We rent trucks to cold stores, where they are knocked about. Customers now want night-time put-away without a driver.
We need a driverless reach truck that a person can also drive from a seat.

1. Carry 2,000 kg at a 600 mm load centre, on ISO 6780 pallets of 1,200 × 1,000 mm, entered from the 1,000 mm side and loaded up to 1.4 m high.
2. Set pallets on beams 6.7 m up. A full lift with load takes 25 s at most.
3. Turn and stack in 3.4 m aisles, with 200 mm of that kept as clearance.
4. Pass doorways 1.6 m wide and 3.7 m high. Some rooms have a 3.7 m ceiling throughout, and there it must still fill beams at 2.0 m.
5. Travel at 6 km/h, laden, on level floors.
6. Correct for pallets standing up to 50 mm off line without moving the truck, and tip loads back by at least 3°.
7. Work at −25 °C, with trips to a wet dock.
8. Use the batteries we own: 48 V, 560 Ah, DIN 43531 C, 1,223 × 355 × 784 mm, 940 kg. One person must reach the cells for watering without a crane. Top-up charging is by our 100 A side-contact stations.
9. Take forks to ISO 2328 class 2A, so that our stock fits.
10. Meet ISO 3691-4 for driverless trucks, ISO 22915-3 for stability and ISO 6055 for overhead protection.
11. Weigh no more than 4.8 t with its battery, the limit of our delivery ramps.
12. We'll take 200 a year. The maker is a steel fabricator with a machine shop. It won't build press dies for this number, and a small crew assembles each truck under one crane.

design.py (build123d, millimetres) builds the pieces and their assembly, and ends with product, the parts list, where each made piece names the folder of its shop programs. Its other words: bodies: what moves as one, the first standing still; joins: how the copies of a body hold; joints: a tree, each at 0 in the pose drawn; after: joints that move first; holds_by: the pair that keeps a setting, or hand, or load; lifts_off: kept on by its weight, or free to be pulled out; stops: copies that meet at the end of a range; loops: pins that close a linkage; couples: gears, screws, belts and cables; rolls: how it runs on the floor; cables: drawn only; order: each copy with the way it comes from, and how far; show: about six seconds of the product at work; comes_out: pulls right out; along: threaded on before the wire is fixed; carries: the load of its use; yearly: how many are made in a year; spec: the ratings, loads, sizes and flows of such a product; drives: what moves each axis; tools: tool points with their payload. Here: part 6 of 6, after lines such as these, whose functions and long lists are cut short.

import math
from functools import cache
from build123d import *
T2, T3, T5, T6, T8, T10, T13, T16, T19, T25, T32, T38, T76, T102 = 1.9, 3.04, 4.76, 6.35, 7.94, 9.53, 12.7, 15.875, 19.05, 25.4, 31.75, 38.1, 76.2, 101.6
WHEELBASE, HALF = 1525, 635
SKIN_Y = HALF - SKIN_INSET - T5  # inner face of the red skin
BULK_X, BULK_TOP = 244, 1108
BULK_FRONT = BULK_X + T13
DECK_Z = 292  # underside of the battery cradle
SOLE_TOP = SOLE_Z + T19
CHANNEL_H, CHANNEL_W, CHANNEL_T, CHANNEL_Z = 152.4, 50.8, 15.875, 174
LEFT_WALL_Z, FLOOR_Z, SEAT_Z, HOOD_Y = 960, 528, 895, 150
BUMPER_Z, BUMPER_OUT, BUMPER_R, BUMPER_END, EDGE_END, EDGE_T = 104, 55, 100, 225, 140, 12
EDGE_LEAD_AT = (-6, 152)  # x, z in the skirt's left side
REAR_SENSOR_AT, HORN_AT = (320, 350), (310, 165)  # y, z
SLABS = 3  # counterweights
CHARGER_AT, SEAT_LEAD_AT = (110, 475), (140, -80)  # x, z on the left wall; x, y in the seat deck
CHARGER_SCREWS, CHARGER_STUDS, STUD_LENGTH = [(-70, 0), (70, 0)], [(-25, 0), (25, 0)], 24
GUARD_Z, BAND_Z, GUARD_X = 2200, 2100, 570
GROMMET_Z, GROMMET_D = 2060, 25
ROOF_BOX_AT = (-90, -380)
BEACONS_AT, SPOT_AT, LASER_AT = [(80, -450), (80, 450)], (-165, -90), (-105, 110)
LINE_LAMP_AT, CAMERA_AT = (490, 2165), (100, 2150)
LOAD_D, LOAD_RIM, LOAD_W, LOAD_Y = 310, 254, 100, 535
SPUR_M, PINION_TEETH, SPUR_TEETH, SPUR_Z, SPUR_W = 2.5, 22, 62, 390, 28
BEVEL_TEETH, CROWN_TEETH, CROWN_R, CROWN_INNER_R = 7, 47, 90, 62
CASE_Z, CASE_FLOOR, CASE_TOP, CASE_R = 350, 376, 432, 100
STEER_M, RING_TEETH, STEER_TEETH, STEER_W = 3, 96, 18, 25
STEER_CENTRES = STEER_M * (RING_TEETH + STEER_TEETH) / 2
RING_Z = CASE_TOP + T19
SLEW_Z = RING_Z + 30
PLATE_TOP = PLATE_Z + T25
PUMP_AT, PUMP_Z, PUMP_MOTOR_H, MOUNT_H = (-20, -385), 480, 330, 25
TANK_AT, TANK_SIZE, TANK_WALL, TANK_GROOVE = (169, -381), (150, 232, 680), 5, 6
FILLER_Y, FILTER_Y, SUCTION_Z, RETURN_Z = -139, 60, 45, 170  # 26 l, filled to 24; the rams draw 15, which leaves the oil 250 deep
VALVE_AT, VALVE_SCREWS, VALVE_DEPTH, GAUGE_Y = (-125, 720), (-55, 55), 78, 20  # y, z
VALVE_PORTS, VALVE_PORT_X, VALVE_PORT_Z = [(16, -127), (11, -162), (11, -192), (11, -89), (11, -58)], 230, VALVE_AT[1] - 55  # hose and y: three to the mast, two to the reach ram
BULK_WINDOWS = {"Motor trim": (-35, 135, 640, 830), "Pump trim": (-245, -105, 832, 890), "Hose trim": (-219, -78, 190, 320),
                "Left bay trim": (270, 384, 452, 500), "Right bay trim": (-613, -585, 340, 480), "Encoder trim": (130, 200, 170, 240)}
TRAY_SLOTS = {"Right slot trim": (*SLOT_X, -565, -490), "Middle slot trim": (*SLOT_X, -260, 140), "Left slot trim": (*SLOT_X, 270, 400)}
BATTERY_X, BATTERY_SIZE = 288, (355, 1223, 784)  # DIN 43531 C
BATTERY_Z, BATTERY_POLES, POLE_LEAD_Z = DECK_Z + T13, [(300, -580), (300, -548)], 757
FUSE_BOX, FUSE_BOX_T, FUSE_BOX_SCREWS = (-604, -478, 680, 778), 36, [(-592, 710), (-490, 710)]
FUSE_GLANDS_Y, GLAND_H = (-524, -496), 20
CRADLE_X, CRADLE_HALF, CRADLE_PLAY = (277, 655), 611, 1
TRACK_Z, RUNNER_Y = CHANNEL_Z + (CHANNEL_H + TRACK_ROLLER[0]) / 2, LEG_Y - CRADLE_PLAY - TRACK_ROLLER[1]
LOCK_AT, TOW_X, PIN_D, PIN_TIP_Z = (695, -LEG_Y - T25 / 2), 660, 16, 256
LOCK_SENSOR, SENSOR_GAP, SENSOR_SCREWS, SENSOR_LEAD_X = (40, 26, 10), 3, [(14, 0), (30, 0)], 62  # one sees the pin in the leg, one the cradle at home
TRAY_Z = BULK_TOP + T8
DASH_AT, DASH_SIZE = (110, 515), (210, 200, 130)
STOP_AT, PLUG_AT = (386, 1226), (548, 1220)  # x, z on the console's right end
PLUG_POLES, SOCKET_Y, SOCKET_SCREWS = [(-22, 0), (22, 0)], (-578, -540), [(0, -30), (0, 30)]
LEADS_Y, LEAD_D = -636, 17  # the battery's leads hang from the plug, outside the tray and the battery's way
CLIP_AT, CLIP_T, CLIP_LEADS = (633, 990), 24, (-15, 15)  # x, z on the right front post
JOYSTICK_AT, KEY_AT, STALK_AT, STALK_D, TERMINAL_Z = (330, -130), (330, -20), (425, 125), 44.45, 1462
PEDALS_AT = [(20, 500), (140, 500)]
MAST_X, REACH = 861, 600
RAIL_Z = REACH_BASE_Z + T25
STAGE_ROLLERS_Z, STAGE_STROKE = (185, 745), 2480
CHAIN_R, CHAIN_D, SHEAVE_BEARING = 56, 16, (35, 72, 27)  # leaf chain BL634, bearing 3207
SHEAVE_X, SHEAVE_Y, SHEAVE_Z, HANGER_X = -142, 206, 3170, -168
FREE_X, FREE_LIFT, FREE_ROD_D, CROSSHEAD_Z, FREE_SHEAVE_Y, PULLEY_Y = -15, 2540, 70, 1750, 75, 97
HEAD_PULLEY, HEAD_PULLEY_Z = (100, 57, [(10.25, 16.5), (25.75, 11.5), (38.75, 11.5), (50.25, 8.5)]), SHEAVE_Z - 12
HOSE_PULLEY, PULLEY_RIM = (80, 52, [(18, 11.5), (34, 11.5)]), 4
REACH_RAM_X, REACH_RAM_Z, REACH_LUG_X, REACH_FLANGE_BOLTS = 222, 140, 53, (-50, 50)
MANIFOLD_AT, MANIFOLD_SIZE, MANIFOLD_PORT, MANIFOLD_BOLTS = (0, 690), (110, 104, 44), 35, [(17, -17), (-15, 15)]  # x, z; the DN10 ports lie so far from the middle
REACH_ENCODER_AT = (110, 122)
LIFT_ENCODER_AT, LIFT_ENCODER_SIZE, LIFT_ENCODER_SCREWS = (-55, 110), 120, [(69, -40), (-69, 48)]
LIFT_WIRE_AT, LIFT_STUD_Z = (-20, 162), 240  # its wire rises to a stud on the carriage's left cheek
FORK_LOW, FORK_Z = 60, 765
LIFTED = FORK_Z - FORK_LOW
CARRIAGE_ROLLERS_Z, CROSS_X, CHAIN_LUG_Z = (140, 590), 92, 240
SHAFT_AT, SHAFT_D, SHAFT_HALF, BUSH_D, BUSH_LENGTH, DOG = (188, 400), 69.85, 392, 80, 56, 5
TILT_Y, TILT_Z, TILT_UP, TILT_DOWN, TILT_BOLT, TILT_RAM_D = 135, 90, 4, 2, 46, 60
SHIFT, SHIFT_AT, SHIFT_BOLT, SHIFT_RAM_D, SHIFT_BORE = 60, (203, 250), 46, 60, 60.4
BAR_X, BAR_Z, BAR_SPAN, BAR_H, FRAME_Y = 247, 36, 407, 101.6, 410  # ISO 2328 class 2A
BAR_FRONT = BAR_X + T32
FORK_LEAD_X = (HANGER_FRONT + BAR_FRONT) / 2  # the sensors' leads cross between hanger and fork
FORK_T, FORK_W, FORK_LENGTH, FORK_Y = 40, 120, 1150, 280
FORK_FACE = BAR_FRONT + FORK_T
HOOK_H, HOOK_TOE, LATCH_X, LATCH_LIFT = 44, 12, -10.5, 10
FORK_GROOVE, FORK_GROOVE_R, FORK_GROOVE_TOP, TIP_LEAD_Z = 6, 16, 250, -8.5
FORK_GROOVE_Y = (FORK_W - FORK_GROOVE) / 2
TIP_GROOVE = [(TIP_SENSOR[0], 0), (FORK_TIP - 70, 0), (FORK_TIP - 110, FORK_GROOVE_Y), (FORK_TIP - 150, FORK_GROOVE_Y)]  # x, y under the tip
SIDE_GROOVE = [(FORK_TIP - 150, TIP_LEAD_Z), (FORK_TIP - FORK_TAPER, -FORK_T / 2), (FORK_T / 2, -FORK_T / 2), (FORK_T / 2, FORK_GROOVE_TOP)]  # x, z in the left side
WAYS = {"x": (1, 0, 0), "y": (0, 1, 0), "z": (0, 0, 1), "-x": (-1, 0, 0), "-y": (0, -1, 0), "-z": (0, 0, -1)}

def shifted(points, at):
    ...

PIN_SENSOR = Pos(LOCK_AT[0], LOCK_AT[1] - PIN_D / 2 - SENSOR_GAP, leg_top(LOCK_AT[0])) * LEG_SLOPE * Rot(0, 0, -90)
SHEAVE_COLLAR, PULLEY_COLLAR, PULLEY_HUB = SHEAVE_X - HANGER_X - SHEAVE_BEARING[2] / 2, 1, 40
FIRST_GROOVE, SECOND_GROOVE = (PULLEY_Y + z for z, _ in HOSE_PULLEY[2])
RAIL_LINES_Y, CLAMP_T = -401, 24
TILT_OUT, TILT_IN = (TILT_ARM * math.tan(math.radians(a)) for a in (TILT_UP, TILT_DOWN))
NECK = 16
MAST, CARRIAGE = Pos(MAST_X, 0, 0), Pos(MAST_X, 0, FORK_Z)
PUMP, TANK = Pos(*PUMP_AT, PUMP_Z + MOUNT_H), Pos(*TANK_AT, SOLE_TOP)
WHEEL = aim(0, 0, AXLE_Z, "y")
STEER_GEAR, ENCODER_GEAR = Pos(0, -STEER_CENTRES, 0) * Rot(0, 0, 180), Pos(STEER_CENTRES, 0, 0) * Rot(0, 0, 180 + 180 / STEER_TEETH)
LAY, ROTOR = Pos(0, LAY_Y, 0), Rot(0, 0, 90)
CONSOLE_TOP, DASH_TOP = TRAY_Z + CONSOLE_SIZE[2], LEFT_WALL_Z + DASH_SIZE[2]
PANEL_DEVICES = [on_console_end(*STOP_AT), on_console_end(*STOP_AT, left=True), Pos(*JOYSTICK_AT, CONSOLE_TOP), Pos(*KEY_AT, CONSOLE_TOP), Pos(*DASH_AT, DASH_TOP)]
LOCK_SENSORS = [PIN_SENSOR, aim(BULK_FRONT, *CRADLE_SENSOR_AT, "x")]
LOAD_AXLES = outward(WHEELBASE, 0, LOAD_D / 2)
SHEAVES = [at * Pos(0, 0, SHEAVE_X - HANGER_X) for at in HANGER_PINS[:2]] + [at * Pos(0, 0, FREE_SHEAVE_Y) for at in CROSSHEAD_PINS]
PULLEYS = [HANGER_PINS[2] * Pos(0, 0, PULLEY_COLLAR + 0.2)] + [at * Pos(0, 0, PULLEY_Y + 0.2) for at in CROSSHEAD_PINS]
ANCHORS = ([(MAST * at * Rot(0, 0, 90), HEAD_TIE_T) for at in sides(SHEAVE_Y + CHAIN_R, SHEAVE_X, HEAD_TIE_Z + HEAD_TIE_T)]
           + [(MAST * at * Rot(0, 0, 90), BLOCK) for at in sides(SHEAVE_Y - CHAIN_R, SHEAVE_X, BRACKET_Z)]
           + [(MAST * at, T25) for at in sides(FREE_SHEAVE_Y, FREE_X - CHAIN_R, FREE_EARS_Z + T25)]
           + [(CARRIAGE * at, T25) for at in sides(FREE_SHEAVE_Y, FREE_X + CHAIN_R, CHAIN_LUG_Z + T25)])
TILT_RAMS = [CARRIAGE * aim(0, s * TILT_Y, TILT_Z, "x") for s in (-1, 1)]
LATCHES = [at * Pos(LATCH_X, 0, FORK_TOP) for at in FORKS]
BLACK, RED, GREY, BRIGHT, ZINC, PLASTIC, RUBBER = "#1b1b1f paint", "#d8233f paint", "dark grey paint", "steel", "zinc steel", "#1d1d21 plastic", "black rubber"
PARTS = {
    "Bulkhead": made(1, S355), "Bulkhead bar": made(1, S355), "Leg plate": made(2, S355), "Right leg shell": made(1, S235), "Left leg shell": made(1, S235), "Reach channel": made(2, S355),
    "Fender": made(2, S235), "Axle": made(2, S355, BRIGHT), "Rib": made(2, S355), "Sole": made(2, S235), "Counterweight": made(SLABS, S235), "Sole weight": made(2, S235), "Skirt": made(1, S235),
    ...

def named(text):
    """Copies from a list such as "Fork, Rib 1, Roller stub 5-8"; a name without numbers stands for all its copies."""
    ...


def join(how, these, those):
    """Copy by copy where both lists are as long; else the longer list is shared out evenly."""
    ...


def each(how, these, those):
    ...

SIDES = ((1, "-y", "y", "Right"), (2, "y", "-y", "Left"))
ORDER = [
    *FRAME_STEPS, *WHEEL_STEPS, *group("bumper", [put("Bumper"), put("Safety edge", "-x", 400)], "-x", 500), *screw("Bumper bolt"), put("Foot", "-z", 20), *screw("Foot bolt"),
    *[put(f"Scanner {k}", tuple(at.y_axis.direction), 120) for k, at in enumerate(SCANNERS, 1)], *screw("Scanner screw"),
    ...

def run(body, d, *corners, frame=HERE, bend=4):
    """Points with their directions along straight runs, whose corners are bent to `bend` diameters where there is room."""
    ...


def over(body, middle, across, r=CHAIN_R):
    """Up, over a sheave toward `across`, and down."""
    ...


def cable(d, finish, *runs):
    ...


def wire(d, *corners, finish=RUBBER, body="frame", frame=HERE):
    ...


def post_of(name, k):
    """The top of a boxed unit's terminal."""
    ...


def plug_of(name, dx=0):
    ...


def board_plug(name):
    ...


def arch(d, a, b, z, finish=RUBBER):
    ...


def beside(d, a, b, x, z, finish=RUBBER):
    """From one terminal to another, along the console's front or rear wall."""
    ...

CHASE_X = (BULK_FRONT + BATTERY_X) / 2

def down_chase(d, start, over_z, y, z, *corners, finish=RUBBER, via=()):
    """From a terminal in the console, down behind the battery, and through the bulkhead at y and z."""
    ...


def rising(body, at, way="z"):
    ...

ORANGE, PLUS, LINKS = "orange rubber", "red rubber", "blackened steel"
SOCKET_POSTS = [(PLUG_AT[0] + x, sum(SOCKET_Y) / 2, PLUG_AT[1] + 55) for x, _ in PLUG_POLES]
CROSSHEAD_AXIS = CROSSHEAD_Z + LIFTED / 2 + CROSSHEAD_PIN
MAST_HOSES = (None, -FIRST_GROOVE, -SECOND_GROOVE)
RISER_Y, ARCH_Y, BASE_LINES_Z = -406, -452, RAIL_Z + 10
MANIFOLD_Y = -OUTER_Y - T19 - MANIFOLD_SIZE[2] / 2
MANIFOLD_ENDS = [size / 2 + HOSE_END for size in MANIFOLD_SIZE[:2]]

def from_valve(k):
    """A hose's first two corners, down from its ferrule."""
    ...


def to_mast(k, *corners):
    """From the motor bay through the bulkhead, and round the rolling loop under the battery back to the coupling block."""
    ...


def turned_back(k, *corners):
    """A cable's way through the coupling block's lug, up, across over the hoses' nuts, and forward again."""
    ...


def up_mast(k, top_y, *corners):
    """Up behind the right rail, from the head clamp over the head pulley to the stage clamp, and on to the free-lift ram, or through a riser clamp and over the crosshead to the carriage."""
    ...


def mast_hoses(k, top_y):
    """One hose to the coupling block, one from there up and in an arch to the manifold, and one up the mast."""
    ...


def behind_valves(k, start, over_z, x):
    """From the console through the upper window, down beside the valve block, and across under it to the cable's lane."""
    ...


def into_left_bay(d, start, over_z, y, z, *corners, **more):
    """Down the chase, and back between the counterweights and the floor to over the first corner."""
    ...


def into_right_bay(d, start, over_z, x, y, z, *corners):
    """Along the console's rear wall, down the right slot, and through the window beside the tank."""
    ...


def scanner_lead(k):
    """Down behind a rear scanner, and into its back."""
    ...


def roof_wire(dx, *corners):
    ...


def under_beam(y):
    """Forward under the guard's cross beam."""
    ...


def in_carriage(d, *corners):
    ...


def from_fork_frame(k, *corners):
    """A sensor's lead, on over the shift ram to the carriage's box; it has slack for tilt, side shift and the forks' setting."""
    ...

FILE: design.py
def tip_lead(k, lane):
    """In the fork's grooves to half way up its shank, and back between the fork bars."""
    y, out = (2 * k - 1) * FORK_Y, FORK_W / 2 + 10
    grooves = [(u, v, TIP_LEAD_Z) for u, v in TIP_GROOVE] + [(u, FORK_GROOVE_Y, z) for u, z in SIDE_GROOVE[1:-1]] + [(FORK_T / 2, FORK_GROOVE_Y, FORK_GROOVE_TOP - 30)]
    return cable(4, RUBBER, from_fork_frame(lane, *[(BAR_FRONT + u, y + v, z) for u, v, z in grooves + [(FORK_T / 2, out, FORK_GROOVE_TOP), (FORK_T / 2, out, 320)]], (FORK_LEAD_X, y + out, 320)))


def battery_leads(k, finish):
    """From the pole to the battery's fuse, and from there in a hanging loop to the clip on the post and up to the plug. The loop is over 850 long,
    and spans 640 with the battery drawn out; it hangs beside the battery's way, and nothing passes over or under the leads."""
    x, z, loop_x, low, beside_y = PLUG_AT[0] + PLUG_POLES[k][0], CLIP_AT[1] + CLIP_LEADS[k], 700 + 24 * k, 590 - 24 * k, -SKIN_Y
    (pole_x, pole_y), front, gland_y = BATTERY_POLES[k], BATTERY_X + BATTERY_SIZE[0], FUSE_GLANDS_Y[k]
    fixed = run("frame", LEAD_D, (x, LEADS_Y, PLUG_AT[1] - 70), (x, LEADS_Y, z), (loop_x, LEADS_Y, z), (loop_x, beside_y, z - 110), (loop_x, beside_y, z - 150), bend=3)
    moving = run("battery", LEAD_D, (loop_x, beside_y, low + 80), (loop_x, beside_y, low), (loop_x, gland_y, low), (loop_x, gland_y, low + 100), (front + FUSE_BOX_T / 2, gland_y, 880),
                 (front + FUSE_BOX_T / 2, gland_y, BATTERY_Z + FUSE_BOX[2] - GLAND_H), bend=3)
    return [cable(LEAD_D, RUBBER, fixed, moving), wire(LEAD_D, (BATTERY_X + pole_x, pole_y, BATTERY_Z + POLE_LEAD_Z), (front, pole_y, BATTERY_Z + POLE_LEAD_Z), finish=finish, body="battery")]


# Supply rails
#   48 V, battery: 510 A with all motors at their rating, and 1100 A for seconds with drive and pump at their peaks. 630 A fuse on the battery, 640 A plug, 600 A fuse, 800 A contactor,
#     and by 95 mm2 cable the pump inverter (12.5 kW, 310 A, peak 630), from there by 50 mm2 the drive inverter (7 kW, 170 A, peak 450), and by a 50 A fuse and 10 mm2 the
#     steering inverter (0.6 kW, 20 A).
#     The charging contact feeds 100 A ahead of the contactor by 25 mm2; it is dead until its own contactor closes. Neither pole is joined to the frame.
#   48 V, key: from ahead of the contactor through a 15 A fuse to the key relay, whose coil the key switches. It feeds the converter, 10 A, and the three inverters' key inputs,
#     which charge their links before the contactor closes. With the key off nothing draws current; the converter also cuts out on a flat battery.
#   24 V, converter, 20 A: safety controller with its scanners and sensors 2 A, valve board with the pedals 6 A, vehicle controller and switch 1 A, blower and fan 1.5 A,
#     terminal and radio 3 A, roof box 3 A, carriage box 1 A.
# Drive, pump and steering motor: three phases from their inverters; the two sensor bearings and the steering encoder report to the same inverters.
# Stop circuit: both stop buttons, the key, the seat, the bumper's edge, the four scanners, the pressure sensor, both lock sensors, the fork tips and the pallet sensor are inputs
#   of the safety controller, and so are the pedals, by CANopen Safety: it stops if their channels differ or their messages fail. Its outputs are the brake, both contactor coils
#   and the valve relay. That relay's contacts feed all nine valve coils, so a stop ends lowering too, whatever the board does.
#   It reads height, reach, steering and speed from the CAN bus, and with the pressure refuses an overload and allows only creep speed with the load raised.
#   Unless the cradle is home and its pin in the leg, it bars travel and lift, and allows only a slow reach by hand, for the battery change.
#   Lowered forks cover the front scanners: it then allows 0.3 m/s (ISO 3691-4). At any height a covered fork tip, or a pallet that is home, stops travel and reach toward the forks.
# Commands: terminal - Ethernet switch - vehicle controller - CAN - inverters and valve board. Joystick, steering wheel, pedals, wire encoders and the rams' sensors are on CAN.
# Valve coils, carriage valve and horn: low-side outputs of the valve board.
# Carriage: one hybrid cable from the mast junction takes 24 V, CAN, Ethernet, the carriage valve's pair and the fork sensors' lines to the box there, which feeds valve, camera and sensors.
# Lidar, roof camera and lamps: through the roof box, from the network switch and the converter.
CABLES = [
    *[cable(CHAIN_D, LINKS, rising("reach", ANCHORS[k][0]), over("middle", (SHEAVE_X, s * SHEAVE_Y, SHEAVE_Z), way), rising("inner", ANCHORS[2 + k][0], "-z")) for k, s, way in ((0, -1, "y"), (1, 1, "-y"))],

    *[cable(CHAIN_D, LINKS, rising("inner", ANCHORS[4 + k][0]), over("crosshead", (FREE_X, s * FREE_SHEAVE_Y, CROSSHEAD_AXIS), "x"), rising("carriage", ANCHORS[6 + k][0], "-z")) for k, s in ((0, -1), (1, 1))],
    *[hose for k, top_y in enumerate(MAST_HOSES) for hose in mast_hoses(k, top_y)],
    # the hybrid cable to the carriage; the front scanners; the lift encoder
    cable(8, RUBBER, to_mast(3, *behind_valves(3, post_of("Mast junction", 0), 1272, 316)),
          turned_back(3, (-340, -360, BASE_LINES_Z), (-112, -360, BASE_LINES_Z), (-112, -402, 190), (-112, RAIL_LINES_Y, 500)), up_mast(3, FIRST_GROOVE, (-112, RAIL_LINES_Y, 600))),
    cable(6, RUBBER, to_mast(4, *behind_valves(4, plug_of("Safety controller", 10), 1262, 308)), turned_back(4, (-400, -419, BASE_LINES_Z), (90, -419, BASE_LINES_Z), (115, -408, BASE_LINES_Z))),
    wire(6, (115, -408, 125), (90, -416, 125), (-100, -416, 125), (-100, -416, 186), (-100, -20, 186), (-100, 30, 230), (-100, 190, 230), (-100, 240, 186), (-100, 416, 186), (-100, 416, 125),
         (90, 416, 125), (115, 408, 125), body="reach", frame=MAST),
    cable(5, RUBBER, to_mast(5, *behind_valves(5, plug_of("Vehicle controller", -15), 1252, 300)),
          turned_back(5, (-125, -232, BASE_LINES_Z), (-125, -232, 186), (-125, 36, 186), (-135, 56, RAIL_Z + LIFT_ENCODER_SIZE / 2), (-135, LIFT_ENCODER_AT[1] - 29, RAIL_Z + LIFT_ENCODER_SIZE / 2))),
    # draw wires
    cable(1, BRIGHT, [["frame", (BULK_FRONT + 65, REACH_ENCODER_AT[0], RAIL_Z), WAYS["x"]], ["reach", (MAST_X - 305, REACH_ENCODER_AT[0], RAIL_Z), WAYS["x"]]]),
    cable(1, BRIGHT, [[body, tuple((MAST * Pos(*LIFT_WIRE_AT, z)).position), WAYS["z"]] for body, z in (("reach", RAIL_Z + LIFT_ENCODER_SIZE + 20), ("carriage", FORK_Z + LIFT_STUD_Z - 5))]),
    # hoses: suction, pressure, return, reach cylinder, side rams, both ends of both tilt rams, and shift; their 24 degree cone ends are drawn only where they stand in a row
    wire(25, (78, TANK_AT[1], SOLE_TOP + SUCTION_Z), (*PUMP_AT, SOLE_TOP + SUCTION_Z), (*PUMP_AT, PUMP_Z + MOUNT_H - 150)),
    wire(16, (-78, -385, 410), (-146, -385, 410), (-146, -252, 590), (-146, -252, 690), (50, -252, 690), (110, -185, 690), (166, -185, 690)),
    wire(14, (131, -284, 844), (92, -245, 844), (92, -215, 745), (166, -185, 745)),
    wire(11, *from_valve(4)[:1], (VALVE_PORT_X, VALVE_PORTS[4][1], 300), (VALVE_PORT_X, -95, 215), (VALVE_PORT_X, -95, REACH_RAM_Z), (VALVE_PORT_X, -32, REACH_RAM_Z)),
    wire(11, *from_valve(3)[:1], *[(x, VALVE_PORTS[3][1], z) for x, z in ((VALVE_PORT_X, 500), (210, 420), (210, 250), (420, 250))], (520, -80, REACH_RAM_Z), (885, -80, REACH_RAM_Z), (885, -32, REACH_RAM_Z)),
    wire(13, *[(MANIFOLD_AT[0] - MANIFOLD_PORT, MANIFOLD_Y, MANIFOLD_AT[1] - MANIFOLD_ENDS[1] - drop) for drop in (0, 45)], (-99, -420, 490), (-99, -375, 490), (-116, -362, 490), body="reach", frame=MAST),
    wire(11, (-160, -308, 450), (-190, -260, 450), (-190, 260, 450), (-160, 308, 450), body="reach", frame=MAST),
    *[in_carriage(8, (x, -TILT_Y, 167), (x, -TILT_Y, 120)) for x in (32, 76)],
    in_carriage(8, (32, 32 - TILT_Y, 175), (32, -80, 175), (58, -45, 152), (58, 60, 152), (32, 100, 152), (32, TILT_Y, 152), (32, TILT_Y, 120)),
    in_carriage(8, (76, 32 - TILT_Y, 174), (76, -70, 174), (76, -40, 152), (76, TILT_Y, 152), (76, TILT_Y, 120)),
    *[cable(8, RUBBER, run("carriage", 8, (66, 32 - TILT_Y, z), (66, y, z), (135, y, z), frame=CARRIAGE),
            run("tilt", 8, (155, y, z), (180, y, z), (SHIFT_AT[0], port, z), (SHIFT_AT[0], port, SHIFT_AT[1] - SHIFT_RAM_D / 2), frame=CARRIAGE)) for y, z, port in ((30, 190, 32), (-30, 180, -104))],
    # from the carriage's box: fork tips, pallet sensor, valve coil, camera, tilt and shift sensors
    tip_lead(0, 0), tip_lead(1, 2), cable(4, RUBBER, from_fork_frame(1, (292, 20, BAR_Z + 33), (292, 56, BAR_Z + 33), (292, 56, 280), (292, 42, 320))),
    in_carriage(5, (82, TILT_Y - 32, 218), (82, 32 - TILT_Y, 218)),
    cable(6, RUBBER, run("carriage", 6, (40, 150, 243), (40, 150, 345), (125, 95, 345), frame=CARRIAGE),
          run("shift", 6, (200, 20, 305), (296, 0, 305), (296, 0, BAR_Z + BAR_H - 2), frame=CARRIAGE)),
    in_carriage(5, (54, TILT_Y, 167), (54, TILT_Y, 120)),
    cable(5, RUBBER, run("carriage", 5, (82, TILT_Y - 32, 175), (82, 48, 175), (135, 48, 175), frame=CARRIAGE),
          run("tilt", 5, (160, 48, 175), (SHIFT_AT[0], 80, 175), (SHIFT_AT[0], 80, SHIFT_AT[1] - SHIFT_RAM_D / 2), frame=CARRIAGE)),
    # 48 V
    *[into_left_bay(10, post, z, y, CHARGER_AT[1], (CHARGER_AT[0] + dx, SKIN_Y + T5 - STUD_LENGTH, CHARGER_AT[1]), finish=finish, via=[(post[0], 230)])
      for post, z, y, (dx, _), finish in ((post_of("Charge contactor", 1), 1285, 328, CHARGER_STUDS[0], PLUS), (post_of("Drive inverter", 3), 1298, 344, CHARGER_STUDS[1], RUBBER))],
    *battery_leads(0, RUBBER), *battery_leads(1, PLUS),
    arch(17, SOCKET_POSTS[1], post_of("Fuse", 1), 1322, PLUS), arch(17, post_of("Fuse", 0), post_of("Contactor", 0), 1262, PLUS), arch(17, post_of("Contactor", 1), post_of("Pump inverter", 4), 1315, PLUS),
    arch(17, SOCKET_POSTS[0], post_of("Pump inverter", 3), 1325),
    arch(14, post_of("Pump inverter", 4), post_of("Drive inverter", 4), 1305, PLUS), arch(14, post_of("Pump inverter", 3), post_of("Drive inverter", 3), 1305),
    arch(7, post_of("Contactor", 1), post_of("Steering fuse", 1), 1290, PLUS), arch(7, post_of("Steering fuse", 0), post_of("Steering inverter", 4), 1205, PLUS),
    beside(10, post_of("Fuse", 0), post_of("Charge contactor", 0), 620, 1215, PLUS), arch(6, post_of("Fuse", 0), post_of("Control fuse", 1), 1185, PLUS),
    arch(7, post_of("Pump inverter", 3), post_of("Steering inverter", 3), 1280),
    # the key's rail: fuse to relay, relay to converter and inverters; the coil's pair to the key, and its return
    arch(6, post_of("Control fuse", 0), post_of("Key relay", 0), 1205, PLUS), arch(6, post_of("Drive inverter", 3), post_of("Converter", 0), 1275),
    wire(6, post_of("Key relay", 1), (465, -560, 1240), (465, -505, 1240), (608, -505, 1240), (608, 235, 1240), (549, 235, 1240), post_of("Converter", 1), finish=PLUS),
    arch(4, post_of("Key relay", 1), plug_of("Steering inverter", -15), 1222, PLUS), arch(4, plug_of("Steering inverter", -22), plug_of("Pump inverter", -22), 1278, PLUS),
    beside(4, plug_of("Pump inverter", 22), plug_of("Drive inverter", 22), 520, 1280, PLUS),
    wire(5, (KEY_AT[0], KEY_AT[1] - 6, CONSOLE_TOP - NECK), (KEY_AT[0], KEY_AT[1] - 6, 1298), (345, -70, 1298), (345, -480, 1298), (435, -550, 1250), (435, -550, TRAY_Z + 43), finish=PLUS),
    arch(4, (475, -550, TRAY_Z + 43), post_of("Steering inverter", 3), 1232),
    *[down_chase(12, post_of("Drive inverter", k), 1288 + 14 * k, 22 * k - 15 + 30 * (k > 0), 707 + 14 * k, (160, 22 * k - 15 + 30 * (k > 0), 707 + 14 * k), (124, 22 * k - 15, 707), finish=ORANGE) for k in range(3)],
    *[down_chase(14, post_of("Pump inverter", k), 1288 + 15 * k, 25 * k - 190, 852, (5 - 25 * k, 25 * k - 190, 852), (5 - 25 * k, -305, 848), finish=ORANGE) for k in range(3)],
    wire(10, post_of("Steering inverter", 1), (376, -435, 1230), (312, -400, 1230), (312, -207, 1230), (CHASE_X, -207, 1230), (CHASE_X, -207, 860), (150, -207, 860), (110, -195, 790), (52, -185, 790), finish=ORANGE),
    # 24 V and signals
    down_chase(6, plug_of("Drive inverter"), 1270, 70, 770, (150, 70, 770), (90, 45, 790)), down_chase(6, plug_of("Safety controller", -15), 1240, 85, 815, (180, 85, 815), (66, 40, 835)),
    wire(6, plug_of("Steering inverter"), (400, -392, 1195), (322, -380, 1195), (322, 100, 1195), (CHASE_X, 100, 1195), (CHASE_X, 100, 660), (STEER_CENTRES, 100, 660), (STEER_CENTRES, 0, 660), (STEER_CENTRES, 0, PLATE_TOP + 52)),
    down_chase(9, board_plug("valves"), 1230, 120, 790, (202, 120, 790), (202, -52, 790)),
    down_chase(5, plug_of("Safety controller", -10), 1280, -2, 670, (200, -2, 670), (140, -60, 670), (100, -105, 690), (100, -105, VALVE_AT[1]), (BULK_X - VALVE_DEPTH - 46, VALVE_AT[0] + GAUGE_Y, VALVE_AT[1])),
    into_left_bay(6, plug_of("Safety controller", -5), 1250, 293, 464, *scanner_lead(1)),
    into_left_bay(5, plug_of("Safety controller", -22), 1255, 303, 464, (EDGE_LEAD_AT[0], 590, 464), (EDGE_LEAD_AT[0], 590, EDGE_LEAD_AT[1]),
                  *[(EDGE_LEAD_AT[0], HALF + BUMPER_OUT + EDGE_T / 2, z) for z in (EDGE_LEAD_AT[1], BUMPER_Z + 13)]),
    down_chase(5, plug_of("Safety controller", 22), 1275, 20, 820, (160, 20, 820), (*SEAT_LEAD_AT, 850), (*SEAT_LEAD_AT, SEAT_Z + T6)),
    down_chase(5, board_plug("inverters"), 1222, 128, 650, (232, 128, 650), (232, 128, 400), (232, 170, 300), (232, 170, 205), (285, 170, 205),
               (285, 170, REACH_ENCODER_AT[1]), (285, REACH_ENCODER_AT[0] + 30, REACH_ENCODER_AT[1])),
    down_chase(5, plug_of("Pump inverter", -15), 1270, -117, 878, (120, -117, 878), (15, -240, 878), (15, -305, 850)),
    wire(5, plug_of("Safety controller"), (355, 368, 1300), (555, 158, 1300), (555, 158, TRAY_Z + 58)),
    down_chase(5, board_plug("horn"), 1240, 392, 270, (BULK_FRONT + 9, 392, HORN_AT[1]), (BULK_FRONT + 9, HORN_AT[0] + 20, HORN_AT[1])),
    down_chase(5, plug_of("Safety controller", 5), 1260, 283, 464, (-100, 283, 464), (-155, 312, 464), (-155, 312, REAR_SENSOR_AT[1]), (-173, 316, REAR_SENSOR_AT[1])),
    *[into_left_bay(5, board_plug("pedals"), 1250, y, 488, (hole, 560, 488), (hole, 560, 570), (x + 36, 540, 570)) for (x, _), y, hole in zip(PEDALS_AT, (314, 358), (72, 183))],
    # down the right slot: the right scanner, the battery pin's sensor through the leg, the cradle's sensor, and the roof
    into_right_bay(6, plug_of("Safety controller", 15), 1205, 304, -530, 520, (CHASE_X, -599, 420), (CHASE_X, -599, 390), (135, -599, 390), (80, -580, 149), *scanner_lead(0)[1:]),
    into_right_bay(4, plug_of("Safety controller", 12), 1213, 297, -517, 480, (CHASE_X, -599, 385), (CHASE_X, -599, 355), (165, -599, 355), (165, -599, 240), (600, -590, 240),
                   *[tuple((PIN_SENSOR * Pos(x, 0, z)).position) for x, z in ((SENSOR_LEAD_X + 2, -36), (SENSOR_LEAD_X + 2, LOCK_SENSOR[2] / 2), (LOCK_SENSOR[0], LOCK_SENSOR[2] / 2))]),
    into_right_bay(4, plug_of("Safety controller", 8), 1220, 290, -505, 480, (CHASE_X, -390, 350), *[tuple((LOCK_SENSORS[1] * Pos(LOCK_SENSOR[0] + x, y, LOCK_SENSOR[2] / 2)).position) for x, y in ((27, 40), (27, 0), (0, 0))]),
    wire(12, plug_of("Network switch"), (355, 503, 1300), (300, 440, 1300), (300, 160, 1178), (306, -545, 1178), (CHASE_X, -550, 1178), (CHASE_X, -550, 700), (CHASE_X, -599, 600), (CHASE_X, -599, 430),
         (80, -599, 430), (80, -599, 270), (0, -590, 270), (0, -590, GROMMET_Z), (0, -470, GROMMET_Z), (ROOF_BOX_AT[0], -470, GROMMET_Z), (ROOF_BOX_AT[0], -470, 2135), (ROOF_BOX_AT[0], ROOF_BOX_AT[1] - 38, 2135)),
    roof_wire(-12, (*shifted([LASER_AT], (0, 22))[0], 2135), (*shifted([LASER_AT], (0, 22))[0], GUARD_Z)), roof_wire(-20, (*shifted([SPOT_AT], (0, 22))[0], 2135), (*shifted([SPOT_AT], (0, 22))[0], GUARD_Z)),
    *[roof_wire(24 - 20 * k, *under_beam(-290 + 50 * k), (x, -290 + 50 * k, 2135), (x, y + 22, 2135), (x, y + 22, GUARD_Z)) for k, (x, y) in enumerate(BEACONS_AT)],
    *[roof_wire(14 - 4 * s, *under_beam(10 * s - 265), (150, 10 * s - 265, 2118), (LINE_LAMP_AT[0] - 16, 10 * s - 265, 2118), (LINE_LAMP_AT[0] - 16, s * 540, 2151), (LINE_LAMP_AT[0] - 16, s * (SKIN_Y + T5), 2151)) for s in (-1, 1)],
    roof_wire(-4, *under_beam(-200), (150, 0, 2115), (372, 20, 2115), (372, CAMERA_AT[0] - 20, 2115)),
    wire(8, plug_of("Network switch", 15), (*plug_of("Network switch", 15)[:2], TRAY_Z + 130), (STALK_AT[0], 230, TRAY_Z + 130), (STALK_AT[0], STALK_AT[1] - 6, TRAY_Z + 130), (STALK_AT[0], STALK_AT[1] - 6, TERMINAL_Z + 40)),
    # the stop circuit: both buttons in; main contactor and valve relay out; the relay's contacts in the coils' feed
    wire(6, (STOP_AT[0], -541, STOP_AT[1] - 2), (STOP_AT[0], -490, STOP_AT[1]), (360, -440, 1268), (360, 316, 1268), (341, 330, 1260), post_of("Safety controller", 0)),
    wire(6, (STOP_AT[0], 541, STOP_AT[1] - 2), (STOP_AT[0], 490, STOP_AT[1]), (341, 400, 1265), (341, 330, 1265), post_of("Safety controller", 0)),
    wire(5, post_of("Safety controller", 1), (369, 330, 1320), (600, 250, 1290), (600, -385, 1290), (580, -385, 1290), (580, -385, TRAY_Z + 98)),
    arch(5, plug_of("Safety controller", 18), post_of("Valve relay", 0), 1238), arch(6, post_of("Valve relay", 1), board_plug("stop loop"), 1210, PLUS),
    # 24 V from the converter
    arch(6, plug_of("Converter", -15), post_of("Safety controller", 1), 1235, PLUS), arch(6, plug_of("Converter"), board_plug("supply"), 1205, PLUS),
    arch(6, plug_of("Converter", 15), post_of("Network switch", 1), 1215, PLUS), arch(5, plug_of("Converter", -22), post_of("Vehicle controller", 1), 1200, PLUS),
    beside(4, plug_of("Converter", 22), (570, -335, TRAY_Z + 66), 630, 1200), arch(4, board_plug("fan"), (500, 545, TRAY_Z + 128), 1262),
    # Ethernet and CAN: switch to vehicle controller, and that to board, safety controller and joystick; board to the inverters
    beside(5, post_of("Network switch", 0), post_of("Vehicle controller", 0), 306, 1228), arch(5, plug_of("Vehicle controller", 15), board_plug("network"), 1222),
    arch(5, plug_of("Vehicle controller"), (345, 345, TRAY_Z + 83), 1232), wire(5, (*JOYSTICK_AT, CONSOLE_TOP - NECK), (*JOYSTICK_AT, 1278), (345, 190, 1278), (345, 190, TRAY_Z + 48)),
    arch(5, board_plug("inverters"), plug_of("Drive inverter", 15), 1268), beside(5, plug_of("Drive inverter", -15), plug_of("Pump inverter"), 405, 1266),
    beside(5, plug_of("Pump inverter", 15), plug_of("Steering inverter", 15), 484, 1270),
    # into the mast junction: the carriage valve's pair, 24 V with CAN, Ethernet, and the fork sensors' lines
    arch(5, board_plug("carriage valve"), post_of("Mast junction", 1), 1196), arch(5, plug_of("Vehicle controller", 22), (465, 303, TRAY_Z + 33), 1194),
    arch(5, plug_of("Network switch", -15), (465, 327, TRAY_Z + 33), 1226), arch(4, (380, 310, TRAY_Z + 83), (446, 303, TRAY_Z + 33), 1222),
    wire(5, (*KEY_AT, CONSOLE_TOP - NECK), (*KEY_AT, 1310), (330, 200, 1310), (330, 330, 1260), (335, 345, TRAY_Z + 83)),
    into_left_bay(5, board_plug("steering wheel"), 1220, 370, 470, (190, 562, 470), (190, 560, 620), (DASH_AT[0] + 60, DASH_AT[1] + 50, 1000), (*DASH_AT, 1030), (*DASH_AT, DASH_TOP - NECK)),
]

# ---------------------------------------------------------------- product
JOINS = [
    # MAG fillet welds
    *join("weld", "Leg plate", "Bulkhead"), *join("weld", "Axle", "Leg plate"), *join("weld", "Reach channel", "Leg plate"), *join("weld", "Right leg shell, Left leg shell", "Leg plate"),
    *join("weld", "Fender", "Leg plate"), *each("weld", "Bulkhead bar", "Rib"), *each("weld", "Bulkhead bar, Rib, Sole, Tray, Pillar, Left wall, Side panel, Ledge 1, Ledge 3, Dash shelf", "Bulkhead"), *join("weld", "Sole", "Rib"),
    *join("weld", "Pump bracket", "Sole 1"), *each("weld", "Sole, Rib, Right leg shell, Left leg shell, Pillar, Left wall", "Skirt"), *join("weld", "Counterweight", f"Sole 2, Counterweight 1-{SLABS - 1}"),
    *join("weld", "Sole weight", "Sole"),
    *join("weld", "Front post", "Right leg shell, Left leg shell"), *each("weld", "Cradle runner, Cradle lip, Cradle weight", "Cradle"), *join("rests", "Battery", "Cradle"),
    *each("weld", "Front post, Stalk, Socket bracket", "Tray"), *join("weld", "Side panel", "Front post"), *each("weld", "Post, Ledge 4, Roof band", "Pillar"),
    *each("weld", "Ledge 2, Dash shelf", "Left wall"), *each("weld", "Roof plate, Front band", "Roof band"), *join("weld", "Hood", "Seat deck"),
    *each("weld", "Post, Left post, Cross beam, Side beam", "Roof plate"), *each("weld", "Cross beam, Side beam 1", "Post"), *each("weld", "Side beam 2, Left post", "Cross beam"),
    *each("weld", "Roof slat", "Side beam"), *join("weld", "Left post", "Dash shelf"),
    *each("weld", "Reach side, Reach lug", "Reach base"), *join("weld", "Roller stub 1-2", "Reach side"), *join("weld", "Roller stub 3-4", "Reach side"),
    *[j for part in ("Tie gusset 1-2", "Tie gusset 3-4", "Head plate", "Mast pad", "Mast cheek", "Foot tie", "Head tie", "Foot gusset") for j in join("weld", part, "Outer rail")],
    *join("weld", "Tie gusset", "Outer tie"), *join("weld", "Clamp tab", "Outer rail 1"), *join("weld", "Foot gusset", "Foot tie"), *each("weld", "Head bar, Head tie", "Head plate"),
    *join("weld", "Head bar 2", "Head tie"), *join("weld", "Hose bracket", "Anchor block 2"),
    *each("weld", "Middle foot, Middle head", "Stage rail 1-2"), *each("weld", "Middle head, Sheave pin, Pulley pin, Keeper pin", "Sheave hanger"), *each("weld", "Inner foot, Inner tie", "Stage rail 3-4"),
    *join("weld", "Inner tie 1", "Inner foot"), *join("weld", "Roller stub 5-6", "Stage rail 1-2"), *join("weld", "Roller stub 7-8", "Stage rail 1-2"),
    *join("weld", "Roller stub 9-10", "Stage rail 3-4"), *join("weld", "Roller stub 11-12", "Stage rail 3-4"), *join("weld", "Roller stub 13-14", "Carriage cheek"), *join("weld", "Roller stub 15-16", "Carriage cheek"),
    *each("weld", "Cross plate, Carriage tie", "Carriage cheek"), *join("weld", "Chain lug", "Cross plate"), *join("weld", "Tilt arm", "Tilt bar"),
    *each("weld", "Frame end, Frame hanger", "Fork bar"), *join("weld", "Keeper", "Fork bar 2"), *each("weld", "Backrest side, Backrest slat", "Backrest rail"),
    *join("press", "Reach roller, Mast roller", "Roller stub"), *join("press", "Load bearing outer", "Load hub"),
    *join("press", "Wheel bearing outer, Lay bearing outer", "Bevel case"), *join("press", "Dowel", "Bevel case, Spur case"), *join("press", "Oil seal", "Seal carrier"), *join("press", "Steady bearing inner", "Drive rotor"),
    *join("press", "Sheave bearing outer", "Sheave"), *join("press", "Bush", "Carriage cheek, Frame hanger"), *join("press", "Clevis pin", "Tilt rod"), *join("press", "Battery plug", "Battery socket"),
    *join("snap", "Filter head, Filler cap, Suction fitting", "Tank"), *join("snap", "Grommet", "Post"), *join("glue", "Safety edge", "Bumper"),
    *join("snap", ", ".join(BULK_WINDOWS), "Bulkhead"), *join("snap", ", ".join(TRAY_SLOTS), "Tray"),
    *join("glue", "Load tyre, Drive tyre", "Load hub, Drive rim"),
]
BODIES = {
    "frame": named("Bulkhead"),
    "battery": named("Cradle, Cradle runner, Cradle lip, Cradle weight, Track roller, Battery, Battery fuse, Battery fuse screw"),
    "battery pin": named("Battery pin"),
    **{f"{hand.lower()} wheel": named(f"Load hub {k}, Load tyre {k}, Load bearing outer {2 * k - 1}-{2 * k}, Hub cap {k}, Hub cap screw {4 * k - 3}-{4 * k}") for k, _, _, hand in SIDES},
    "gearbox": named("Bevel case, Spur case, Case lid, Case cover, Seal carrier, Oil seal, Wheel bearing outer, Lay bearing outer, Steady bearing outer, Ring gear, Slewing inner, "
                     "Dowel, Sealing ring, Seal screw, Cover screw, Oil plug, Level plug, Breather, Case bolt, Lid screw, Ring gear bolt"),
    "drive wheel": named("Wheel shaft, Wheel bearing inner, Crown wheel, Crown shim, Crown key, Drive rim, Drive tyre, Wheel bolt, Large washer 3, Shaft end bolt 3"),
    "lay shaft": named("Lay shaft, Pinion shim, Lay bearing inner, Spur wheel, Gear key 1, Small washer 6, Pin end bolt 6"),
    "rotor": named("Drive rotor, Brake disc, Steady bearing inner, Motor pinion, Rotor key, Small washer 7, Pin end bolt 7"),
    "steering pinion": named("Steering output, Steering pinion, Gear key 2, Pinion set screw 1"),
    "encoder pinion": named("Encoder shaft, Encoder pinion, Encoder key, Pinion set screw 2"),
    "pump": named("Pump rotor, Pump shaft"),
    "hand wheel": named("Hand wheel"),
    "reach": named("Reach base, Reach side, Reach lug, Reach rod, Reach rod bolt, Roller stub 1-4, Reach roller, Outer rail, Mast pad, Mast bolt, Mast cheek, Manifold, Manifold bolt, Head plate, Head bar, "
                   "Tie gusset, Outer tie, Head tie, Foot tie, Side barrel, Side ram bolt, Chain anchor 1-2, Anchor nut 1-2, Lock nut 1-2, Lift encoder, Lift encoder screw, Head clamp, Head clamp screw, "
                   "Foot gusset, Clamp tab, Hose clamp, Union clamp, Clamp screw, Mast shield, Shield washer, Shield screw, Mast shim, Scanner 3-4, Front scanner screw, Coupling block, Coupling screw"),
    "middle": named("Stage rail 1-2, Middle foot, Middle head, Sheave hanger, Sheave pin, Pulley pin, Keeper pin, Sheave bearing inner 1-2, Small washer 1-3, Pin end bolt 1-3, Roller stub 5-8, Mast roller 1-4, Side rod, Rod head bolt 1-2"),
    "inner": named("Stage rail 3-4, Inner foot, Inner tie, Anchor block, Anchor block bolt, Roller stub 9-12, Mast roller 5-8, Free barrel, Free ram bolt, Rod head bolt 3, Chain anchor 3-6, Anchor nut 3-6, Lock nut 3-6, Top stop screw, "
                   "Hose bracket, Stage clamp, Stage clamp screw, Stage clamp nut, Riser clamp, Cable clamp, Riser clamp screw"),
    "crosshead": named("Free rod, Crosshead, Crosshead pin, Crosshead set screw, Sheave bearing inner 3-4, Pulley spacer, Small washer 4-5, Pin end bolt 4-5, Hose keeper, Hose keeper screw"),
    **{f"sheave {k}": named(f"Sheave {k}, Sheave bearing outer {k}") for k in range(1, 5)},
    **{f"pulley {k}": [copy] for k, copy in enumerate(named("Head pulley, Hose pulley"), 1)},
    "carriage": named("Carriage cheek, Cross plate, Carriage tie, Chain lug, Roller stub 13-16, Mast roller 9-12, Bush 1-2, Grease nipple 1-2, Tilt barrel, Tilt ram bolt, Carriage valve, Junction box 1, Carriage box bolt, "
                      "Chain anchor 7-8, Anchor nut 7-8, Lock nut 7-8, Ball stud"),
    "tilt blocks": named("Tilt block"),
    "tilt rods": named("Tilt rod, Clevis pin"),
    "tilt": named("Tilt shaft, Tilt arm, Arm set screw, Tilt bar, Slide pad, Pad screw, Shift barrel, Shift ram bolt"),
    "shift": named("Fork bar, Frame end, Frame hanger, Keeper, Bush 3-4, Grease nipple 3-4, Shift rod, Shift rod bolt, Pallet camera, Camera screw, Fork, Latch body, Backrest side, Backrest rail, Backrest slat, "
                   "Backrest bolt, Tip sensor, Tip sensor screw, Pallet sensor, Pallet sensor screw, Pallet, Load"),
    **{f"{hand.lower()} latch": named(f"Latch pin {k}") for k, _, _, hand in SIDES},
}


def joint(name, kind, on, moves, place, way=None, limits=None):
    return {"name": name, "type": kind, "on": on, "moves": moves, "at": tuple(place.position), "axis": WAYS[way] if way else tuple(place.z_axis.direction), **({"range": limits} if limits else {})}


def stops(name, limits, ram):
    return [{"joint": name, "at": at, "between": [f"{ram} rod-1", f"{ram} barrel-1"]} for at in limits]


def drive(name, by, rated, peak, speed, **more):
    return {"joint": name, "by": named(by), "rated": rated, "peak": peak, "speed": speed, **more}


FREE_RANGE = (-LIFTED, FREE_LIFT - LIFTED)
RAM_RANGE = tuple(v / 2 for v in FREE_RANGE)
PIN_LIFT, BATTERY_OUT = BATTERY_Z - PIN_TIP_Z + 5, REACH + CRADLE_PLAY


def mast_lift(mm):
    """The middle stage's stroke, and the turn of the idlers that its chains and hoses ride over."""
    turn = round(math.degrees(mm / CHAIN_R))
    return {"mast lift": mm, "sheave 1": turn, "sheave 2": -turn, "pulley 1": round(math.degrees(mm / HEAD_PULLEY[0]))}


def free_lift(mm):
    """The carriage's stroke, and the turn of the idlers on the crosshead, which goes half as far."""
    turn, slower = (round(math.degrees(mm / 2 / r)) for r in (CHAIN_R, HOSE_PULLEY[0]))
    return {"free lift": mm, "sheave 3": turn, "sheave 4": -turn, "pulley 2": slower, "pulley 3": -slower}


product = {
    "name": "Autonomous reach truck, 2 t",
    "yearly": 200,
    "pieces": {name: entry if "bought" in entry else {"folder": name.lower().replace(" ", "_"), **entry} for name, (_, entry) in PARTS.items()},
    "bodies": BODIES,
    "joins": JOINS,
    "joints": [
        joint("steer", "hinge", "frame", "gearbox", Pos(0, 0, SLEW_Z + 20), "z", (-180, 180)),
        joint("drive", "hinge", "gearbox", "drive wheel", WHEEL * Pos(0, 0, 26)),
        joint("lay shaft", "hinge", "gearbox", "lay shaft", LAY * Pos(0, 0, CASE_Z - 25)),
        joint("rotor", "hinge", "gearbox", "rotor", Pos(0, 0, RING_Z - 7)),
        joint("steering pinion", "hinge", "frame", "steering pinion", STEER_GEAR * Pos(0, 0, PLATE_TOP)),
        joint("encoder pinion", "hinge", "frame", "encoder pinion", ENCODER_GEAR * Pos(0, 0, PLATE_TOP)),
        joint("pump", "hinge", "frame", "pump", PUMP * Pos(0, 0, 11)),
        joint("hand wheel", "hinge", "frame", "hand wheel", PANEL_DEVICES[4] * Pos(0, 0, 25)),
        *[joint(f"{hand.lower()} wheel", "hinge", "frame", f"{hand.lower()} wheel", LOAD_AXLES[k - 1] * Pos(0, 0, LOAD_Y + LOAD_W / 2), "y") for k, _, _, hand in SIDES],
        joint("reach", "slide", "frame", "reach", Pos(MAST_X, 0, CHANNEL_Z), "x", (0, REACH)),
        {**joint("battery pin", "slide", "battery", "battery pin", Pos(*LOCK_AT, DECK_Z), "z", (0, PIN_LIFT)), "comes_out": True},
        {**joint("battery", "slide", "frame", "battery", Pos(BATTERY_X, 0, TRACK_Z), "x", (0, BATTERY_OUT)), "after": {"reach": REACH, "battery pin": PIN_LIFT},
         "lifts_off": True, "holds_by": named("Battery pin, Leg plate 1")},
        joint("mast lift", "slide", "reach", "middle", MAST * Pos(0, 0, 465), "z", (0, STAGE_STROKE)),
        joint("inner lift", "slide", "middle", "inner", MAST * Pos(0, 0, 465), "z", (0, STAGE_STROKE)),
        # No catch holds the lift: the controller lowers a pallet that is wider than the gap between the legs only with the mast reached out
        {**joint("free lift", "slide", "inner", "carriage", CARRIAGE * Pos(0, 0, 365), "z", FREE_RANGE), "after": {"reach": REACH}},
        joint("free ram", "slide", "inner", "crosshead", MAST * Pos(FREE_X, 0, 1700), "z", RAM_RANGE),
        *[joint(f"sheave {k + 1}", "hinge", "middle" if k < 2 else "crosshead", f"sheave {k + 1}", at) for k, at in enumerate(SHEAVES)],
        *[joint(f"pulley {k + 1}", "hinge", "crosshead" if k else "middle", f"pulley {k + 1}", at * Pos(0, 0, PULLEY_HUB / 2)) for k, at in enumerate(PULLEYS)],
        joint("tilt", "hinge", "carriage", "tilt", CARRIAGE * Pos(SHAFT_AT[0], 0, SHAFT_AT[1]), "-y", (-TILT_DOWN, TILT_UP)),
        joint("tilt rods", "slide", "carriage", "tilt rods", TILT_RAMS[0] * Pos(0, 0, CROSS_X), "x", (-TILT_IN, TILT_OUT)),
        joint("tilt blocks", "slide", "tilt", "tilt blocks", CARRIAGE * Pos(SHAFT_AT[0], 0, TILT_Z), "z", (-1, 0)),
        joint("side shift", "slide", "tilt", "shift", CARRIAGE * Pos(SHAFT_AT[0], 0, SHAFT_AT[1]), "y", (-SHIFT, SHIFT)),
        *[joint(f"{hand.lower()} latch", "slide", "shift", f"{hand.lower()} latch", LATCHES[k - 1], "z", (0, LATCH_LIFT)) for k, _, _, hand in SIDES],
    ],
    "stops": [*stops("reach", (0, REACH), "Reach"), *stops("mast lift", (0, STAGE_STROKE), "Side"), *stops("free ram", RAM_RANGE, "Free"),
              *stops("tilt rods", (-TILT_IN, TILT_OUT), "Tilt"), *stops("side shift", (-SHIFT, SHIFT), "Shift"),
              *[{"joint": name, "at": at, "between": named(pieces)} for name, at, pieces in (
                  ("battery", 0, "Cradle runner 1, Bulkhead"), ("battery", BATTERY_OUT, "Cradle, Reach side 1"), ("battery pin", 0, "Battery pin, Cradle"),
                  *[(f"{hand.lower()} latch", at, f"Latch pin {k}, Latch body {k}") for k, _, _, hand in SIDES for at in (0, LATCH_LIFT)])]],
    "loops": [{"between": ["tilt blocks", "tilt rods"], "at": tuple((TILT_RAMS[0] * Pos(0, 0, SHAFT_AT[0])).position), "axis": WAYS["y"]}],

    "couples": [
        {"follows": "lay shaft", "drive": "drive", "ratio": -CROWN_TEETH / BEVEL_TEETH, "between": named("Lay shaft, Crown wheel")},
        {"follows": "rotor", "drive": "lay shaft", "ratio": -SPUR_TEETH / PINION_TEETH, "between": named("Motor pinion, Spur wheel")},
        {"follows": "steering pinion", "drive": "steer", "ratio": -RING_TEETH / STEER_TEETH, "between": named("Steering pinion, Ring gear")},
        {"follows": "encoder pinion", "drive": "steer", "ratio": -RING_TEETH / STEER_TEETH, "between": named("Encoder pinion, Ring gear")},
        {"follows": "inner lift", "drive": "mast lift", "ratio": 1, "cable": True},
        {"follows": "free ram", "drive": "free lift", "ratio": 0.5, "cable": True},
    ],
    "rolls": {"along": WAYS["x"], "wheels": [["drive", "Drive tyre-1"], ["right wheel", "Load tyre-1"], ["left wheel", "Load tyre-2"]], "driven_by": "drive"},
    # The cylinders are rated at 16 MPa and peak at the relief valve's 18: reach and side shift on their rod side, tilt on the side that raises the load.
    # Seat valves in the valve block hold reach and lift, and those in the carriage valve hold tilt and side shift both ways; they are the cylinders' "brake".
    # Mast lift and tilt have two cylinders each, rated together under the first one's name
    "drives": [
        drive("drive", "Drive stator, Drive rotor", 570, 1500, 650, brake=True, **{"with": "steer"}),
        drive("steer", "Steering motor, Steering output", 430, 900, 67),
        drive("pump", "Pump stator, Pump rotor", 54, 110, 15000),
        drive("reach", "Reach barrel, Reach rod", 18500, 20800, 100, brake=True),
        drive("mast lift", "Side barrel 1, Side rod 1", 62800, 70600, 175, brake=True),
        drive("free lift", "Free barrel, Free rod", 30800, 34600, 350, brake=True),
        drive("tilt", "Tilt barrel 1, Tilt rod 1", 19400, 21900, 2, brake=True),
        drive("side shift", "Shift barrel, Shift rod", 23500, 26500, 50, brake=True),
    ],
    "tools": [{"on": "Fork-1", "at": (MAST_X + FORK_FACE + 600, 0, FORK_Z), "payload_kg": 2000}],
    "carries": [{"on": named("Fork"), "newtons": 19620}],
    "cables": CABLES,
    "order": ORDER,
    "show": [
        {"move": {"drive": 240}, "seconds": 1.2}, {"move": {"steer": 60, "pump": 1440, **free_lift(FREE_RANGE[1])}, "seconds": 1.4},
        {"move": {**mast_lift(1300), "pump": 2880, "steer": 0}, "seconds": 1.2}, {"move": {"reach": REACH, "side shift": SHIFT, "tilt": -TILT_DOWN}, "seconds": 1.2},
        {"move": {"reach": 0, "side shift": 0, "tilt": TILT_UP}, "seconds": 1}, {"move": {**mast_lift(0), **free_lift(0), "tilt": 0, "drive": 0}, "seconds": 1.6},
    ],
    "spec": {"grams": 3846000, "volts": 48},
}
